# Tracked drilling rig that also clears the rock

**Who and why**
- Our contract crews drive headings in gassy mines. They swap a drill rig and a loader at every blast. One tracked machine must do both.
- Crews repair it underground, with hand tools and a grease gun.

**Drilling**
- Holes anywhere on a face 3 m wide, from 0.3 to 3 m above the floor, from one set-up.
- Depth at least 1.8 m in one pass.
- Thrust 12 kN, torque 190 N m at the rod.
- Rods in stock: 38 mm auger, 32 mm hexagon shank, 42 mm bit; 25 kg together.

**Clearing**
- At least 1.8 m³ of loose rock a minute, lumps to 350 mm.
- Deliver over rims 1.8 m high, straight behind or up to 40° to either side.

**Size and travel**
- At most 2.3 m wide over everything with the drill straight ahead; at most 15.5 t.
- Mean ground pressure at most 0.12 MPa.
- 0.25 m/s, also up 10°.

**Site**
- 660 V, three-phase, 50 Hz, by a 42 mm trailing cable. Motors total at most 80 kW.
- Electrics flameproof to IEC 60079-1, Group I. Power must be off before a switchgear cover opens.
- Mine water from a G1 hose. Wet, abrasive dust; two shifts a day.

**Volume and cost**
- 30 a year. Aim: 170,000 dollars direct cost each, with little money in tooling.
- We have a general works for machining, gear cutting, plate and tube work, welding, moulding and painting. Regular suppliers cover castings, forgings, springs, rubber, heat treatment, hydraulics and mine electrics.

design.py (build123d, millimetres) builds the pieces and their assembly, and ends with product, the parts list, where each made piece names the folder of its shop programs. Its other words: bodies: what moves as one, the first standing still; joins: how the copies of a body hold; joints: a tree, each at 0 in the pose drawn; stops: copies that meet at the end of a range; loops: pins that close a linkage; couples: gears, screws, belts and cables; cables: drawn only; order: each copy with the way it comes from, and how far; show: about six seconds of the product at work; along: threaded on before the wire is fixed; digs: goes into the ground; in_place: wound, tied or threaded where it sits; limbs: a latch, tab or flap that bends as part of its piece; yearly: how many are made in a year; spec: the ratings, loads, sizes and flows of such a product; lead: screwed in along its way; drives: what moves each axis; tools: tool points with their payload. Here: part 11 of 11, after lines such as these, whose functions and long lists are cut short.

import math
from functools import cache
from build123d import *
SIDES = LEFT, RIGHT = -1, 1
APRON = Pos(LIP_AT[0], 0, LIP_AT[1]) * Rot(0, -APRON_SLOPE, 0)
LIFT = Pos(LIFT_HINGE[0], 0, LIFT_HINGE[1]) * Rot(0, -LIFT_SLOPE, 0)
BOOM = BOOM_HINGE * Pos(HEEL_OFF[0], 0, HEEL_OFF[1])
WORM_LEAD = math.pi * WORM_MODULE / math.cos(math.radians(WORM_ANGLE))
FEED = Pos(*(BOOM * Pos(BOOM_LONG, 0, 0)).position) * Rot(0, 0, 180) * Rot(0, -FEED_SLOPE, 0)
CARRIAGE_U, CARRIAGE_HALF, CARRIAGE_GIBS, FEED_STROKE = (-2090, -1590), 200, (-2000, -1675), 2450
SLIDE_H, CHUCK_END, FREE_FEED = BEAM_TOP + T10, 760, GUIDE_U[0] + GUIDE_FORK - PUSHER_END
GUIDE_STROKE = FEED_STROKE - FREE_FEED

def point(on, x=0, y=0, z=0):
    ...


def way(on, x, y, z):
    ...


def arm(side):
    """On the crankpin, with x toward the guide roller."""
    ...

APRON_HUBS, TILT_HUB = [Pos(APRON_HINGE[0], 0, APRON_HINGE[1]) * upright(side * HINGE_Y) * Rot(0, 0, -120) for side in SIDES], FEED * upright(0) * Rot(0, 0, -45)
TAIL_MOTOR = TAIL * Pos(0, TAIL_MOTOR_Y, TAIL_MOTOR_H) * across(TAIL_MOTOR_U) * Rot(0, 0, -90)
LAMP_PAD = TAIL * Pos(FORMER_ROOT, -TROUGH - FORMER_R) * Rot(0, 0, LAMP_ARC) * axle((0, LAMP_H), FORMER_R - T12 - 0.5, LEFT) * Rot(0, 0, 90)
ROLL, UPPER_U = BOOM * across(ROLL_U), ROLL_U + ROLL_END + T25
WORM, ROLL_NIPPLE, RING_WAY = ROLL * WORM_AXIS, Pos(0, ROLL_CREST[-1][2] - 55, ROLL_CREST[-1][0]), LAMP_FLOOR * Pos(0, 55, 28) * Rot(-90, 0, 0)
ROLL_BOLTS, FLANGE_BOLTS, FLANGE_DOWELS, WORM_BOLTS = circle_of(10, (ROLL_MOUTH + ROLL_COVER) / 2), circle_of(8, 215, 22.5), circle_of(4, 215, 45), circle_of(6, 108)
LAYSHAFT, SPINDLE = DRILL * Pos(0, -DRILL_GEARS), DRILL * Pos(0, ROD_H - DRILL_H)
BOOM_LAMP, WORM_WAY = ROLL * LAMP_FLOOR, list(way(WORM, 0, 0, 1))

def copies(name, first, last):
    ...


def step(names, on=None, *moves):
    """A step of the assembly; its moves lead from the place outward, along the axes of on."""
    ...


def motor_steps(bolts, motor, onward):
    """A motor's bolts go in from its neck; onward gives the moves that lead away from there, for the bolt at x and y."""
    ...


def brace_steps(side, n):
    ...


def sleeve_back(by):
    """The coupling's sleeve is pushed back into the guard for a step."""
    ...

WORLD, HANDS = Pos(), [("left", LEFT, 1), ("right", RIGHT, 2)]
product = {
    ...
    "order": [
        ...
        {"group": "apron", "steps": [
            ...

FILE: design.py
            {"group": "right arm", "steps": [
                step(["Gathering arm-2"]),
                step(["Arm sleeve-2"], APRON, (0, 0, 490)),
                step(["Arm cheek-3"], WORLD, (-20.27, -107.85, -7.58)),
                step(["Arm cheek-4"], WORLD, (42.39, 225.5, 15.85)),
                step(["Large bush-7"], APRON, (0, 0, -180)),
                step(["Arm seal-3"], APRON, (0, 0, -180)),
                step(["Large bush-8"], APRON, (0, 0, 340)),
                step(["Arm seal-4"], APRON, (0, 0, 340)),
                step(["Grease nipple-23"], arm(RIGHT), (0, -200, 0)),
                step(["Claw-2"], WORLD, (-202.04, 43.29, -75.54)),
                step(["Claw pin-3", "Claw pin-4"], WORLD, (38.7, 205.89, 14.47)),
            ]},
            step(["@right arm"], APRON, (0, 0, 960)),
            step(["Crankpin cap-2"], WORLD, (0, 260, 0)),
            step(["Lock washer-4"], APRON, (0, 0, 500)),
            step(["Bolt M20x40-8"], APRON, (0, 0, 540)),
        ]},
        step(["@apron"], WORLD, (-410, 0, 0)),
        step(["Hinge pin-1"], WORLD, (0, -600, 0)),
        step(["Bolt M12x30-29", "Bolt M12x30-30"], WORLD, (0, -450, 0)),
        step(["Grease nipple-24"], WORLD, (0, -430, 0)),
        step(["Jack barrel-1", "Jack rod-1"], WORLD, (-351.78, 0, -718.51)),
        step(["Clevis pin-1"], WORLD, (0, -114, 0), (-2410, 0, 0)),
        {"put": ["Retaining ring-1"], "in_place": "wound"},
        step(["Clevis pin-3"], WORLD, (0, 114, 0), (-347.38, 0, -709.52)),
        {"put": ["Retaining ring-3"], "in_place": "wound"},
        step(["Hinge pin-2"], WORLD, (0, 620, 0)),
        step(["Bolt M12x30-31", "Bolt M12x30-32"], WORLD, (0, 470, 0)),
        step(["Grease nipple-25"], WORLD, (0, 450, 0)),
        step(["Jack barrel-2", "Jack rod-2"], WORLD, (-351.78, 0, -718.51)),
        step(["Clevis pin-2"], WORLD, (0, 114, 0), (-2410, 0, 0)),
        {"put": ["Retaining ring-2"], "in_place": "wound"},
        step(["Clevis pin-4"], WORLD, (0, -114, 0), (-347.38, 0, -709.52)),
        {"put": ["Retaining ring-4"], "in_place": "wound"},
        step(["Ram barrel-1", "Ram rod-1"], WORLD, (0, 0, 1250)),
        step(["Clevis pin-5"], WORLD, (0, 114, 0), (0, 0, 1240)),
        {"put": ["Retaining ring-5"], "in_place": "wound"},
        step(["Ram barrel-2", "Ram rod-2"], WORLD, (0, 0, 1250)),
        step(["Clevis pin-6"], WORLD, (0, -114, 0), (0, 0, 1240)),
        {"put": ["Retaining ring-6"], "in_place": "wound"},
        {"group": "conveyor", "steps": [
            step(["Lift pan-1"]),
            step(["Lift wall-1"], WORLD, (0, -10, 0)),
            step(["Lift wall-2"], WORLD, (0, 10, 0)),
            step(["Former-1"], WORLD, (0, -100, 0)),
            step(["Former-2"], WORLD, (0, 100, 0)),
            step(["Return horn-1", "Return horn-2"], LIFT, (400, 0, 0)),
            step(["Lift tongue-1"], LIFT, (0, 0, 370)),
            step(["Lift floor-1"], LIFT, (0, 0, 770)),
            step(["Knuckle-2"], LIFT, (-200, 0, 0)),
            step(["Middle rib-1"], LIFT, (-1500, 0, 0)),
            step(["Front rib-1"], LIFT, (-520, 0, 0)),
            step(["Rear rib-1"], LIFT, (0, 0, -700)),
            step(["Keel web-1"], LIFT, (0, 0, -300)),
            step(["Slew brace-1"], WORLD, (0, 280, 0)),
            step(["Keel plate-1"], WORLD, (0, 660, 0)),
            step(["Eye lug-5", "Eye lug-6"], WORLD, (0, 320, 0)),
            step(["Lift arm-1"], WORLD, (0, -140, 0)),
            step(["Lift arm-2"], WORLD, (0, 140, 0)),
            step(["Ram lug-1"], WORLD, (0, -90, 0)),
            step(["Ram lug-2"], LIFT, (0, 0, 670)),
            step(["Hinge hub-3"], WORLD, (0, -150, 0)),
            step(["Ram lug-3", "Ram lug-4"], WORLD, (0, 160, 0)),
            step(["Hinge hub-4"], WORLD, (0, 150, 0)),
            step(["Ledge-1"], WORLD, (0, -210, 0)),
            step(["Ledge-2"], WORLD, (0, 210, 0)),
            step(["Left panel-1"], WORLD, (0, -10, 0)),
            step(["Right panel-1"], WORLD, (0, 10, 0)),
            step(["Panel flange-1"], WORLD, (0, -10, 0)),
            step(["Panel rib-1"], WORLD, (0, -60, 0)),
            step(["Ledge block-1", "Ledge block-2"], WORLD, (0, 80, 0)),
            step(["Spill shield-1"], WORLD, (0, -220, 0)),
            step(["Large bush-9"], WORLD, (0, 39, 0), (-210, 0, 0)),
            step(["Large bush-10"], WORLD, (0, -140, 0)),
            step(["Large bush-11"], WORLD, (0, -39, 0), (0, 0, 910)),
            step(["Large bush-12"], WORLD, (0, 90, 0)),
            step(["Large grommet-1"], LIFT, (23, 0, 0), (0, -370, 0)),
            step(["Large grommet-2"], LIFT, (590, 0, 0)),
            step(["Slew barrel-1", "Slew rod-1"], LIFT, (118, 0, 0), (0, 0, -550)),
            step(["Clevis pin-7"], LIFT, (0, 0, -320)),
            {"put": ["Retaining ring-7"], "in_place": "wound"},
            {"group": "tail", "steps": [
                step(["Tail pan-1"]),
                step(["Tail wall-1"], WORLD, (0, -10, 0)),
                step(["Tail wall-2"], WORLD, (0, 10, 0)),
                step(["Tail web-1"], LIFT, (0, 0, -140)),
                step(["Tail lever-1"], WORLD, (0, 150, 0)),
                step(["Tail keel-1"], LIFT, (0, 0, -120)),
                step(["Tail tongue-1"], LIFT, (-760, 0, 0)),
                step(["Pivot hub-1"], LIFT, (0, 0, -80)),
                step(["Pivot hub-2"], LIFT, (0, 0, 970)),
                step(["Tail floor-1"], LIFT, (0, 0, 900)),
                step(["Former-3"], WORLD, (0, -100, 0)),
                step(["Former-4"], WORLD, (0, 100, 0)),
                step(["Tapped pad-1", "Tapped pad-2"], LAMP_PAD, (0, 0, 100)),
                step(["Tail liner-1", "Tail liner-2"], LIFT, (0, 0, 740)),
                step(["Tail rib-1"], WORLD, (0, -200, 0)),
                step(["Tail rib-2"], WORLD, (0, 200, 0)),
                step(["Screw block-5"], WORLD, (0, -200, 0)),
                step(["Screw block-6"], WORLD, (0, 200, 0)),
                step(["Tail rail-1"], WORLD, (0, -200, 0)),
                step(["Tail rail-2"], WORLD, (0, 200, 0)),
                *brace_steps(LEFT, 1),
                *brace_steps(RIGHT, 2),
                step(["Motor bracket-1", "Guard bracket-1"], WORLD, (0, -350, 0)),
                step(["Shaft cover-1"], WORLD, (0, -380, 0)),
                step(["Shaft cover-2"], LIFT, (0, 0, 270)),
                step(["Large bush-13"], LIFT, (0, 0, -70)),
                step(["Large bush-14"], LIFT, (0, 0, 940)),
                step(["Large grommet-3"], LIFT, (600, 0, 0), (0, 0, -400)),
                step(["Grommet-1"], WORLD, (0, -390, 0)),
                {"group": "slider 5", "steps": [step(["Take-up plate-1"]), step(["Flat pad-5"], LIFT, (-40, 0, 0))]},
                step(["@slider 5"], LIFT, (500, 0, 0)),
                {"group": "slider 6", "steps": [step(["Take-up plate-2"]), step(["Flat pad-6"], LIFT, (-40, 0, 0))]},
                step(["@slider 6"], WORLD, (0, 80, 0)),
                step(copies("Large slot washer", 9, 12), WORLD, (0, -360, 0)),
                step(copies("Large slot washer", 13, 16), WORLD, (0, 60, 0)),
                step(copies("Bolt M16x35", 201, 204), WORLD, (0, -390, 0)),
                step(copies("Bolt M16x35", 205, 208), WORLD, (0, 90, 0)),
                {"group": "left chain take-up", "steps": [
                    step(["Bolt M20x180-5"]),
                    step(["Lock nut-5"], LIFT, (130, 0, 0)),
                ]},
                step(["@left chain take-up"], LIFT, (-51, 0, 0), (0, -400, 0)),
                {"group": "right chain take-up", "steps": [
                    step(["Bolt M20x180-6"]),
                    step(["Lock nut-6"], LIFT, (130, 0, 0)),
                ]},
                step(["@right chain take-up"], LIFT, (-60, 0, 0), (0, 200, 0)),
                {"group": "head sprocket", "steps": [
                    step(["Head hub-1"]),
                    step(["Head sprocket-1"], WORLD, (0, -70, 0)),
                ]},
                step(["@head sprocket"], LIFT, (350, 0, 0)),
                {"group": "head shaft", "steps": [
                    step(["Head shaft-1"]),
                    step(["Head key-1", "Head key-2"], LIFT, (30, 0, 0)),
                ]},
                step(["@head shaft"], WORLD, (0, 1000, 0)),
                step(["Set screw-3"], LIFT, (0, 0, 230)),
                step(["Flange unit-1", "Flange unit insert-1"], WORLD, (0, 80, 0)),
                step(copies("Bolt M16x35", 209, 212), WORLD, (0, 100, 0)),
                step(["Coupling sleeve-1"], LIFT, (700, 0, 0)),
                step(["Head reducer-1", "Head reducer output-1", "Head reducer input-1"], WORLD, (0, -360, 0)) | sleeve_back(100),
                step(copies("Bolt M16x35", 213, 216), WORLD, (0, -370, 0)),
                step(["Set screw-4"], LIFT, (0, 0, 230)),
                step(["Set screw-5"], LIFT, (0, 0, -930)),
                step(["Shaft coupling-1"], LIFT, (-3580, 0, 0)),
                step(["Drive shaft-1"], LIFT, (-3330, 0, 0)),
                step(["Slip clutch-1"], LIFT, (-500, 0, 0), (0, -400, 0)),
                step(["Cross pin-1", "Cross pin-2"], WORLD, (0, -230, 0)),
                step(["Cross pin-3"], WORLD, (0, -230, 0)) | sleeve_back(70),
                step(["Bolt M6x12-1"], LIFT, (0, -200, 0)),
                step(["Bolt M6x12-2"], LIFT, (0, 0, 200)),
                step(["Conveyor motor-1", "Fan grille-1", "Motor rotor-3"], LIFT, (-120, 0, 0), (0, -360, 0)),
                *motor_steps(copies("Bolt M16x35", 217, 220), TAIL_MOTOR, lambda x, y: [(math.copysign(800, x), 0, 0)]),
                step(["Drive guard-1"], WORLD, (0, -10, 0)),
                step(copies("Bolt M10x25", 17, 20), WORLD, (0, -80, 0)),
                step(["Bulkhead lamp-1", "Lamp glass-1"], LAMP_PAD, (0, 0, 430)),
                step(["Bolt M8x20-17", "Bolt M8x20-18"], LAMP_PAD, (0, 0, 450)),
                step(["Spray nozzle-3"], WORLD, (0, 150, 0)),
            ]},
            step(["@tail"], LIFT, (1400, 0, 0)),
            step(["Pivot pin-1"], LIFT, (0, 0, -490)),
            step(["Pivot pin-2"], LIFT, (0, 0, 960)),
            step(["Bolt M12x30-33", "Bolt M12x30-34"], LIFT, (0, 0, -410)),
            step(["Grease nipple-26"], LIFT, (0, 0, -370)),
            step(["Grease nipple-27"], LIFT, (0, 0, 840)),
            step(["Pivot cover-1"], LIFT, (0, 0, 860)),
            step(["Sunk screw-5", "Sunk screw-6"], LIFT, (0, 0, 880)),
            step(["Clevis pin-8"], LIFT, (0, 0, -550)),
            {"put": ["Retaining ring-8"], "in_place": "wound"},
            step(["Strip slider-1"], WORLD, (0, -500, 0)),
            step(["Strip slider-2"], WORLD, (0, 500, 0)),
            step(["Dowel-21", "Dowel-22"], LIFT, (0, 0, 900)),
            step(["Strip packing-1", "Strip packing-2"], LIFT, (0, 0, 900)),
            step(["Side strip-1", "Side strip-2"], LIFT, (0, 0, 900)),
            step(copies("Bolt M10x25", 21, 23), WORLD, (0, 39, 0), (0, 0, 830)),
            step(copies("Bolt M10x25", 24, 26), WORLD, (0, -39, 0), (0, 0, 830)),
            step(["Bolt M10x25-27", "Bolt M10x25-28"], WORLD, (0, 39, 0), (0, 0, 830)),
            step(["Bolt M10x25-29", "Bolt M10x25-30"], WORLD, (0, -39, 0), (0, 0, 830)),
        ]},
        step(["@conveyor"], LIFT, (70, 0, 0), (165, 0, 710)),
        {"group": "lift shaft", "steps": [step(["Lift shaft-1"]), step(["Column pin head-1"], WORLD, (0, 30, 0))]},
        step(["@lift shaft"], WORLD, (0, 1400, 0)),
        step(["Bolt M12x30-35", "Bolt M12x30-36"], WORLD, (0, 470, 0)),
        step(["Grease nipple-28", "Grease nipple-29"], LIFT, (-60, 0, 340), (0, 0, 500)),
        step(["Clevis pin-9"], WORLD, (0, -590, 0)),
        {"put": ["Retaining ring-9"], "in_place": "wound"},
        step(["Clevis pin-10"], WORLD, (0, 610, 0)),
        {"put": ["Retaining ring-10"], "in_place": "wound"},
        {"put": ["Foot chain-1"], "in_place": "threaded"},
        {"put": ["Short chain-1"], "in_place": "threaded"},
        {"put": ["Short chain-2"], "in_place": "threaded"},
        {"put": ["Long chain-1"], "in_place": "threaded"},
        {"put": ["Long chain-2"], "in_place": "threaded"},
        {"put": ["Tail chain-1"], "in_place": "threaded"},
        {"group": "box", "steps": [
            step(["Box floor-1"]),
            step(["Box back-1"], WORLD, (0, 0, 10)),
            step(copies("Tapped pad", 3, 6), WORLD, (0, -400, 0)),
            step(["Box front end-1"], WORLD, (-70, 0, 0)),
            step(["Box rear end-1"], WORLD, (70, 0, 0)),
            step(["Earth stud-1"], WORLD, (0, 0, 100)),
            step(["Supply entry-1"], WORLD, (70, 0, 0)),
            step(["Box roof-1"], WORLD, (0, 0, 10)),
            step(["Box flange-1"], WORLD, (0, -40, 0)),
            {"group": "chassis", "steps": [
                step(["Chassis-1"]),
                step(copies("Contactor", 1, 6), WORLD, (0, -130, 0)),
                step(["Isolator-1"], WORLD, (0, -130, 0)),
                step(["Transformer-1"], WORLD, (0, -140, 0)),
                step(["Terminal strip-1"], WORLD, (0, -140, 0)),
                step(copies("Bolt M6x12", 3, 20), WORLD, (0, -150, 0)),
                step(copies("Board spacer", 1, 4), WORLD, (0, -150, 0)),
                step(["Pilot board-1"], WORLD, (0, -130, 0)),
                step(copies("Board screw", 1, 4), WORLD, (0, -140, 0)),
            ]},
            step(["@chassis"], WORLD, (0, -330, 0)),
            step(copies("Bolt M8x20", 19, 22), WORLD, (0, -340, 0)),
            step(["Isolator handle-1"], WORLD, (-180, 0, 0)),
            step(["Cover switch-1"], WORLD, (0, 0, 60), (30, 0, 0), (0, -200, 0)),
            step(["Cover switch-2"], WORLD, (60, 0, 0), (0, 0, 200)),
            step(["Bolt M6x12-21", "Bolt M6x12-22"], WORLD, (120, 0, 0), (0, 0, 60), (0, -200, 0)),
            step(["Bolt M6x12-23"], WORLD, (120, 0, 0), (0, -200, 0)),
            step(["Bolt M6x12-24"], WORLD, (75, 0, 0), (0, 0, 200)),
            step(copies("Gland", 1, 11), WORLD, (90, 0, 0)),
            step(["Gland-12"], WORLD, (-70, 0, 0)),
            {"group": "lid", "steps": [
                step(["Box lid-1"]),
                step(["Lid shroud-1"], WORLD, (0, -10, 0)),
            ]},
            step(["@lid"], WORLD, (0, -20, 0)),
            step(copies("Bolt M12x35", 23, 44), WORLD, (0, -50, 0)),
            step(["Rating plate-1"], WORLD, (0, -20, 0)),
            step(["Bolt M6x12-25", "Bolt M6x12-26"], WORLD, (0, -30, 0)),
            {"group": "hatch", "steps": [
                step(["Box hatch-1"]),
                step(["Hatch shroud-1"], WORLD, (0, 0, 10)),
                step(["Hatch handle-1"], WORLD, (0, 0, 20)),
            ]},
            step(["@hatch"], WORLD, (0, 0, 20)),
            step(copies("Bolt M12x30", 37, 48), WORLD, (0, 0, 120)),
        ]},
        step(["@box"], WORLD, (0, -400, 0)),
        step(["Bolt M16x35-221"], WORLD, (0, 0, 53), (0, -32, 0), (0, 0, 1860)),
        step(["Bolt M16x35-222"], WORLD, (0, 0, 592), (0, -370, 0)),
        step(["Bolt M16x35-223"], WORLD, (0, 0, 42), (5080, 0, 0)),
        step(["Bolt M16x35-224"], WORLD, (0, 0, 42), (120, 0, 0), (0, 0, 1900)),
        {"group": "tank", "steps": [
            step(["Tank foot-1"]),
            step(["Tank back-1"], WORLD, (0, 0, 10)),
            step(["Flat pad-7"], WORLD, (-40, 0, 0)),
            step(["Flat pad-8"], WORLD, (100, 0, 0)),
            step(["Tank floor-1"], WORLD, (0, -290, 0)),
            step(["Tank shell-1"], WORLD, (0, -310, 0)),
            step(["Glass pad-1"], WORLD, (0, 0, 240)),
            step(["Tank top-1"], WORLD, (0, 0, 10)),
            step(copies("Tapped pad", 7, 10), WORLD, (0, -40, 0)),
            step(["Hose union-1"], WORLD, (0, 80, 0)),
            step(["Oil cooler-1"], WORLD, (0, 340, 0)),
            step(["Return filter-1"], WORLD, (0, 0, 210)),
            step(copies("Bolt M8x20", 23, 25), WORLD, (0, 0, 50)),
            step(["Filler cap-1"], WORLD, (0, 0, 60)),
            step(["Level glass-1"], WORLD, (0, -10, 0)),
            step(["Banjo bolt-1", "Banjo bolt-2"], WORLD, (0, -50, 0)),
            step(["Tank guard-1"], WORLD, (0, -40, 0)),
            step(copies("Bolt M8x20", 26, 29), WORLD, (0, -60, 0)),
            step(["Drain plug-1"], WORLD, (0, 0, -15), (0, -120, 0)),
        ]},
        step(["@tank"], WORLD, (0, -410, 0)),
        step(["Bolt M16x35-225"], WORLD, (0, 0, 48), (0, 1480, 0)),
        step(["Bolt M16x35-226"], WORLD, (0, 0, 48), (4060, 0, 0)),
        step(["Bolt M16x35-227", "Bolt M16x35-228"], WORLD, (0, 0, 1910)),
        {"group": "valve stand", "steps": [
            step(["Valve stand-1"]),
            step(["Control station-1", "Stop button-1"], WORLD, (0, -140, 0)),
            step(["Bolt M8x20-30", "Bolt M8x20-31"], WORLD, (0, -140, 0)),
            step(["Water valve-1"], WORLD, (0, 50, 0)),
            step(["Bolt M8x20-32", "Bolt M8x20-33"], WORLD, (0, 70, 0)),
        ]},
        step(["@valve stand"], WORLD, (0, -380, 0)),
        step(["Bolt M16x35-229", "Bolt M16x35-230"], WORLD, (0, 0, 1910)),
        step(["Valve bank-1", "Valve bank-2"], WORLD, (0, -310, 0)),
        step(copies("Bolt M12x30", 49, 52), WORLD, (0, -330, 0)),
        step(["Supply coupler-1"], WORLD, (0, -210, 0)),
        step(copies("Bolt M12x30", 53, 56), WORLD, (0, 0, 1900)),
        step(["Grommet-2"], WORLD, (0, 0, 100), (-2360, 0, 0)),
        step(["Headlamp-1", "Headlamp glass-1"], WORLD, (-224, 0, 0), (0, 0, 1260)),
        step(["Bolt M10x25-31", "Bolt M10x25-32"], WORLD, (0, 0, 75), (-2280, 0, 0)),
        step(["Signal stand-1"], WORLD, (0, 240, 0)),
        step(["Bolt M12x30-57", "Bolt M12x30-58"], WORLD, (0, 0, 1900)),
        step(["Control station-2", "Stop button-2"], WORLD, (0, 230, 0)),
        step(["Horn-1"], WORLD, (0, 230, 0)),
        step(copies("Bolt M8x20", 34, 37), WORLD, (0, 240, 0)),
        {"group": "pedestal", "steps": [
            step(["Pedestal foot-1"]),
            step(["Pedestal web-1"], WORLD, (0, 0, 10)),
            step(["Pedestal web-2"], WORLD, (0, -300, 0)),
            step(["Pedestal web-3"], WORLD, (80, 0, 0)),
            step(["Hose union-2"], WORLD, (70, 0, 0)),
            step(["Pedestal side-1"], WORLD, (0, -90, 0)),
            step(["Pedestal side-2"], WORLD, (0, 100, 0)),
            step(["Pedestal top-1"], WORLD, (0, 0, 10)),
            step(["Pedestal shield-1"], WORLD, (0, 0, 130)),
            step(["Eye lug-7"], WORLD, (0, 0, 130)),
            step(["Ear post-1"], WORLD, (0, 0, 10)),
            step(["Ear brace-1"], WORLD, (0, -130, 0)),
            step(["Ear brace-2"], WORLD, (0, 140, 0)),
            step(["Upper ear-1"], WORLD, (0, 0, 10)),
            step(["Swinger wall-1"], WORLD, (0, 100, 0)),
            step(["Swinger post-1", "Swinger post-2"], WORLD, (200, 0, 0)),
            step(["Swinger lug-1", "Swinger lug-2"], WORLD, (0, 130, 0)),
            {"group": "column", "steps": [
                step(["Column foot-1"]),
                step(["Column side-1"], WORLD, (0, 0, 10)),
                step(["Column side-2"], WORLD, (0, 160, 0)),
                step(["Column front-1"], WORLD, (-90, 0, 0)),
                step(["Column head-1"], WORLD, (0, 0, 300)),
                step(["Pivot hub-3"], WORLD, (0, 0, -60)),
                step(["Pivot hub-4"], WORLD, (0, 0, 340)),
                step(["Column lever-1"], WORLD, (0, 140, 0)),
                step(["Hoist foot-1", "Hoist foot-2"], WORLD, (-170, 0, 0)),
                step(["Large bush-15"], WORLD, (0, 0, -50)),
                step(["Large bush-16"], WORLD, (0, 0, 310)),
            ]},
            step(["@column"], WORLD, (-980, 0, 0)),
            {"group": "column pin", "steps": [
                step(["Column pin-1"]),
                step(["Column pin head-2"], WORLD, (0, 0, 30)),
                step(["Grease nipple-30"], WORLD, (0, 0, 20)),
                step(["Grease nipple-31"], WORLD, (0, 0, -20)),
            ]},
            step(["@column pin"], WORLD, (0, 0, 630)),
            step(["Bolt M12x30-59", "Bolt M12x30-60"], WORLD, (0, 0, 260)),
            step(["Swinger barrel-1", "Swinger rod-1"], WORLD, (0, 130, 0)),
            step(["Clevis pin-11"], WORLD, (0, 0, 590)),
            {"put": ["Retaining ring-11"], "in_place": "wound"},
            step(["Clevis pin-12"], WORLD, (0, 0, 590)),
            {"put": ["Retaining ring-12"], "in_place": "wound"},
        ]},
        step(["@pedestal"], WORLD, (0, 440, 0)),
        step(copies("Bolt M20x40", 9, 11), WORLD, (0, 0, 1910)),
        step(["Bolt M20x40-12"], WORLD, (0, 0, 60), (0, 170, 0)),
        step(["Bolt M20x40-13"], WORLD, (0, 0, 1910)),
        step(["Bolt M20x40-14"], WORLD, (0, 0, 60), (0, 170, 0)),
        step(["Bolt M20x40-15"], WORLD, (0, 0, 1910)),
        step(["Bolt M20x40-16"], WORLD, (0, 0, 60), (0, 170, 0)),
        step(["Hoist barrel-1", "Hoist rod-1"], WORLD, (0, 0, 1190)),
        step(["Large clevis pin-1"], WORLD, (0, -124, 0), (-60, 0, 0), (0, 0, 1170)),
        {"put": ["Large retaining ring-1"], "in_place": "wound"},
        {"group": "lower boom", "steps": [
            step(["Lower boom-1"]),
            step(["Heel disc-1"], BOOM, (-80, 0, 0)),
            step(["Heel plate-1"], BOOM, (-70, 0, 0)),
            step(["Heel plate-2"], WORLD, (0, -80, 0)),
            step(["Heel hub-1"], WORLD, (0, -240, 0)),
            step(["Roll housing-1"], BOOM, (130, 0, 0)),
            step(["Hoist lug-1"], WORLD, (0, 200, 0)),
            step(["Hoist lug-2"], WORLD, (0, -200, 0)),
            step(["Valve pad-1"], WORLD, (0, -280, 0)),
            step(["Worm cup-1"], WORLD, (0, -140, 0)),
            step(["Worm cup-2"], WORLD, (0, 140, 0)),
            step(["Large bush-17"], WORLD, (0, -160, 0)),
            step(["Large bush-18"], WORLD, (0, 160, 0)),
            step(["Grease nipple-32"], BOOM, (150, 0, 0)),
            {"group": "roll shaft", "steps": [
                step(["Roll cover-1"]),
                step(["Front roll cup-1"], BOOM, (-170, 0, 0)),
                step(["Cover spigot-1"], BOOM, (-130, 0, 0)),
                step(["Roll seal-1"], BOOM, (250, 0, 0)),
                step(["Inner ring 32024-1", "Outer ring 32024-1"], BOOM, (-150, 0, 0)),
                step(["Roll shaft-1"], BOOM, (460, 0, 0)),
                step(["Roll key-1"], WORLD, (0, -180, 0)),
                step(["Roll key-2"], WORLD, (0, 240, 0)),
                step(["Worm wheel-1"], BOOM, (-230, 0, 0)),
                step(["Roll shim-1"], BOOM, (-90, 0, 0)),
                step(["Inner ring 32022-1", "Outer ring 32022-1"], BOOM, (-90, 0, 0)),
                step(["Roll washer-1"], BOOM, (-50, 0, 0)),
                step(["Lock washer-5"], BOOM, (-30, 0, 0)),
                step(["Bolt M20x40-17"], BOOM, (-70, 0, 0)),
            ]},
            step(["@roll shaft"], BOOM, (340, 0, 0)),
            step(copies("Bolt M12x35", 45, 54), BOOM, (340, 0, 0)),
            step(["Bulkhead lamp-2", "Lamp glass-2"], BOOM, (170, 0, 0)),
            step(["Bolt M8x20-38", "Bolt M8x20-39"], BOOM, (170, 0, 0)),
            {"put": ["Worm-1"], "from": WORM_WAY, "travel": 370, "lead": WORM_LEAD, "at": list(WORM.position)},
            step(["Inner ring 30308-1", "Outer ring 30308-1"], WORLD, (0, -140, 0)),
            step(["Inner ring 30308-2", "Outer ring 30308-2"], WORLD, (0, 140, 0)),
            step(["Crank shim-3"], WORLD, (0, 130, 0)),
            step(["Worm cap-1"], WORLD, (0, 140, 0)),
            step(copies("Bolt M8x20", 40, 45), WORLD, (0, 140, 0)),
            step(["Worm key-1"], BOOM, (0, 0, 16), (0, 140, 0)),
            step(["Worm key-2"], BOOM, (0, 0, -16), (0, 140, 0)),
            step(["Worm coupling-1"], WORLD, (0, -140, 0)),
            step(["Motor neck-1"], WORLD, (0, -140, 0)),
            step(["Roll motor-1", "Roll motor shaft-1"], WORLD, (0, -80, 0)),
            step(copies("Bolt M8x130", 1, 6), WORLD, (0, -350, 0)),
            step(["Boom valve-1"], WORLD, (0, 290, 0)),
            step(["Bolt M12x30-61", "Bolt M12x30-62"], BOOM, (0, 0, 510)),
        ]},
        step(["@lower boom"], WORLD, (0, 0, 830)),
        step(["Boom pin-1"], WORLD, (0, 460, 0)),
        step(["Bolt M12x30-63", "Bolt M12x30-64"], WORLD, (0, 190, 0)),
        step(["Grease nipple-33"], WORLD, (0, 170, 0)),
        step(["Large clevis pin-2"], WORLD, (0, -1660, 0)),
        {"put": ["Large retaining ring-2"], "in_place": "wound"},
        {"group": "upper boom", "steps": [
            step(["Upper boom-1"]),
            step(["Boom flange-1"], BOOM, (-70, 0, 0)),
            step(["Boom hub-1"], BOOM, (1500, 0, 0)),
            step(["Tilt foot-1"], WORLD, (0, 110, 0)),
            step(["Tilt foot-2"], WORLD, (0, -110, 0)),
            step(["Hose junction-1"], WORLD, (0, -70, 0)),
            step(["Head disc-1"], BOOM, (60, 0, 0)),
            step(["Head plate-1"], BOOM, (50, 0, 0)),
            step(["Head plate-2"], WORLD, (0, -130, 0)),
            step(["Hinge hub-5"], WORLD, (0, -210, 0)),
            step(["Large bush-19"], WORLD, (0, -140, 0)),
            step(["Large bush-20"], WORLD, (0, 130, 0)),
            step(["Grease nipple-37"], TILT_HUB, (60, 0, 0)),
            {"put": ["Hose clamp-1"], "in_place": "opened"},
        ]},
        step(copies("Dowel", 23, 26), BOOM, (200, 0, 0), (0, 0, 600)),
        step(["@upper boom"], BOOM, (1120, 0, 0)),
        *(step([bolt], ROLL, (0, 0, 290), (4 * x, 4 * y, 0), (math.copysign(1500, x), 0, 0)) for bolt, (x, y) in zip(copies("Bolt M16x45", 37, 44), FLANGE_BOLTS)),
        step(["Tilter barrel-1", "Tilter rod-1"], WORLD, (0, 0, 220)),
        step(["Clevis pin-13"], WORLD, (0, -1650, 0)),
        {"put": ["Retaining ring-13"], "in_place": "wound"},
        {"group": "post", "steps": [
            step(["Post flange-1"]),
            step(["Post sleeve-1"], FEED, (0, 0, -30)),
            step(["Post ear-1"], WORLD, (0, 80, 0)),
            step(["Post ear-2"], WORLD, (0, -80, 0)),
            step(["Tilt lug-1", "Tilt lug-2"], FEED, (-150, 0, 0)),
            step(["King bush-1"], FEED, (0, 0, -290)),
            step(["King bush-2"], FEED, (0, 0, 60)),
            step(["Swing actuator-1", "Actuator pinion-1"], FEED, (0, 0, 20)),
            step(copies("Bolt M16x35", 231, 234), FEED, (0, 0, -410)),
            step(["Dowel-27", "Dowel-28"], FEED, (0, 0, -410)),
            {"group": "cradle", "steps": [
                step(["Cradle-1"]),
                step(["King pin-1"], FEED, (0, 0, -40)),
                step(["Flat pad-9", "Flat pad-10"], FEED, (0, -30, 0)),
                step(["Cradle lug-1"], WORLD, (0, 10, 0)),
                step(["Cradle lug-2"], FEED, (0, 0, 30)),
                step(["Gib-1"], WORLD, (0, -70, 0)),
                step(copies("Gib", 2, 4), FEED, (0, 0, 80)),
                step(copies("Sunk screw", 7, 14), FEED, (0, 0, -350)),
            ]},
            step(["@cradle"], FEED, (0, 0, 290)),
            step(["End washer-3"], FEED, (-490, 0, 0)),
            step(["Lock washer-6"], FEED, (0, 0, -230)),
            step(["Bolt M20x40-18"], FEED, (0, 0, -270)),
        ]},
        step(["@post"], WORLD, (0, 0, 320)),
        step(["Hinge pin-3"], WORLD, (0, 400, 0)),
        step(["Bolt M12x30-65", "Bolt M12x30-66"], WORLD, (0, 260, 0)),
        step(["Grease nipple-34"], WORLD, (0, 230, 0)),
        step(["Clevis pin-14"], WORLD, (0, -1650, 0)),
        {"put": ["Retaining ring-14"], "in_place": "wound"},
        {"group": "beam", "steps": [
            step(["Beam channel-1"]),
            step(["Beam channel-2"], WORLD, (0, 10, 0)),
            step(["Beam tie-1"], FEED, (0, 0, -50)),
            step(copies("Beam tie", 2, 4), FEED, (0, 0, 240)),
            step(["Flat pad-11", "Flat pad-12"], FEED, (0, 0, 200)),
            step(["Feed plate-1"], FEED, (-250, 0, 0)),
            step(["Spike sleeve-1"], WORLD, (0, 50, 0)),
            step(["Spike sleeve-2"], WORLD, (0, -50, 0)),
            step(["Beam nose-1"], FEED, (20, 0, 0)),
            step(["Screw cup-1"], FEED, (40, 0, 0)),
            step(["Spike-1", "Spike-2"], FEED, (660, 0, 0)),
            step(["Eye lug-8", "Eye lug-9"], WORLD, (0, 110, 0)),
            step(["Nose strip-1", "Nose strip-2"], FEED, (0, 0, 30)),

            step(["Weld nut-1", "Weld nut-2"], WORLD, (0, 160, 0)),
            step(["Weld nut-3", "Weld nut-4"], WORLD, (0, -50, 0)),
            step(["Spike tip-1", "Spike tip-2"], FEED, (140, 0, 0)),
            step(["Inner ring 3206-1", "Outer ring 3206-1"], FEED, (-30, 0, 0), (0, 0, 200)),
            {"group": "lead screw", "steps": [
                step(["Lead screw-1", "Feed nut-1"]),
                step(["Screw steady-1"], FEED, (1600, 0, 0)),
            ]},
            step(["@lead screw"], FEED, (-30, 0, 0), (0, 0, 250)),
            step(["Feed motor-1", "Feed motor hub-1"], FEED, (-230, 0, 0)),
            step(copies("Bolt M10x25", 33, 36), FEED, (-250, 0, 0)),
            {"group": "front guide", "steps": [
                step(["Front guide foot-1"]),
                step(["Guide stand-1"], FEED, (0, 0, 20)),
                step(["Rear gusset-1"], FEED, (-160, 0, 0)),
                step(["Rear gusset-2"], WORLD, (0, -170, 0)),
                step(["Guide head-1"], FEED, (0, 0, 40)),
                step(["Guide bush-1"], FEED, (-220, 0, 0)),
                step(["Bolt M16x35-235"], FEED, (0, 0, 40)),
            ]},
            step(["@front guide"], FEED, (0, 0, 20)),
            step(copies("Bolt M12x35", 55, 58), FEED, (0, 0, 360)),
            step(["Gib-5"], WORLD, (0, -80, 0)),
            step(["Gib-6"], WORLD, (0, 190, 0)),
            {"group": "middle guide", "steps": [
                step(["Middle guide foot-1"]),
                step(["Guide stand-2"], FEED, (0, 0, 10)),
                step(["Rear gusset-3"], FEED, (-160, 0, 0)),
                step(["Front gusset-1"], FEED, (110, 0, 0)),
                step(["Guide head-2"], FEED, (0, 0, 40)),
                step(["Guide fork-1"], FEED, (0, 0, -10)),
                step(["Guide bush-2"], FEED, (-220, 0, 0)),
                step(["Bolt M16x35-236"], FEED, (0, 0, 40)),
            ]},
            step(["@middle guide"], FEED, (0, 0, 540)),
            step(["Bolt M12x30-67", "Bolt M12x30-68"], FEED, (200, 0, 0), (0, 0, 300)),
            step(copies("Bolt M12x35", 59, 62), FEED, (0, 0, 410)),
            step(["Friction plunger-1", "Friction plunger-2"], FEED, (0, 0, 420)),
            step(["Eye bolt-2"], FEED, (0, 0, 420)),
            step(["Gib-7"], WORLD, (0, -120, 0)),
            step(["Gib-8"], WORLD, (0, 190, 0)),
            step(["Gib-9"], WORLD, (0, -120, 0)),
            step(["Gib-10"], WORLD, (0, 190, 0)),
            {"group": "carriage", "steps": [
                step(["Carriage-1"]),
                step(["Carriage fork-1"], FEED, (0, 0, -20)),
                step(["Pusher-1"], FEED, (110, 0, 0)),
            ]},
            step(["@carriage"], FEED, (0, 0, 560)),
            step(["Bolt M8x20-46", "Bolt M8x20-48"], FEED, (-122, 0, 0), (0, 0, -300)),
            step(["Bolt M8x20-47", "Bolt M8x20-49"], FEED, (-122, 0, 0), (0, 0, -300)),
            step(copies("Bolt M12x35", 63, 70), FEED, (0, 0, 480)),
            step(["Eye bolt-1"], FEED, (0, 0, 480)),
            step(["Drill gear case-1", "Drill motor-1", "Drill rotor-1", "Drill layshaft-1", "Drill spindle-1"], FEED, (0, 0, 440)),
            step(copies("Bolt M16x45", 45, 48), FEED, (0, 0, 450)),
            step(["Sunk screw-15"], SPINDLE, (300, 0, 0)),
        ]},
        step(["@beam"], FEED, (3070, 0, 0)),
        step(["Advance barrel-1", "Advance rod-1"], WORLD, (0, 160, 0)),
        step(["Clevis pin-15"], FEED, (0, 0, 600)),
        {"put": ["Retaining ring-15"], "in_place": "wound"},
        step(["Clevis pin-16"], FEED, (0, 0, 550)),
        {"put": ["Retaining ring-16"], "in_place": "wound"},
    ],
    "show": [
        {"move": {"boom lift": -14, "boom swing": 14, "feed tilt": 12, "feed swing": -14, "left track": 120}, "seconds": 1.5},
        {"move": {"beam advance": 300}, "seconds": 0.6},
        {"move": {"drill feed": FREE_FEED, "spindle": 1080}, "seconds": 1, "steady": True},
        {"move": {"drill feed": FEED_STROKE, "middle guide": GUIDE_STROKE, "spindle": 2160}, "seconds": 1, "steady": True},
        {"move": {"drill feed": GUIDE_STROKE}, "seconds": 0.5, "steady": True},
        {"move": {"drill feed": 0, "middle guide": 0, "beam advance": -200}, "seconds": 0.6},
        {"move": {"boom roll": -40, "boom lift": 6, "boom swing": -10, "apron lift": -12, "tail lift": -5, "tail swing": 30}, "seconds": 1.5},
        {"move": {"left crank": 720, "conveyor": 1440}, "seconds": 2.5, "steady": True},
    ],
    "spec": {"grams": 13900000, "volts": 660, "watts": 80000, "size": [None, 1800, None],
             "loads": [{"on": "Drill spindle-1", "newtons": 12000, "way": list(way(SPINDLE, 0, 0, -1)), "at": list(point(SPINDLE, z=CHUCK_END))},
                       {"joint": "spindle", "newton_metres": 190}, {"joint": "left crank", "newton_metres": 3000}, {"joint": "conveyor", "newton_metres": 1400}]},
}
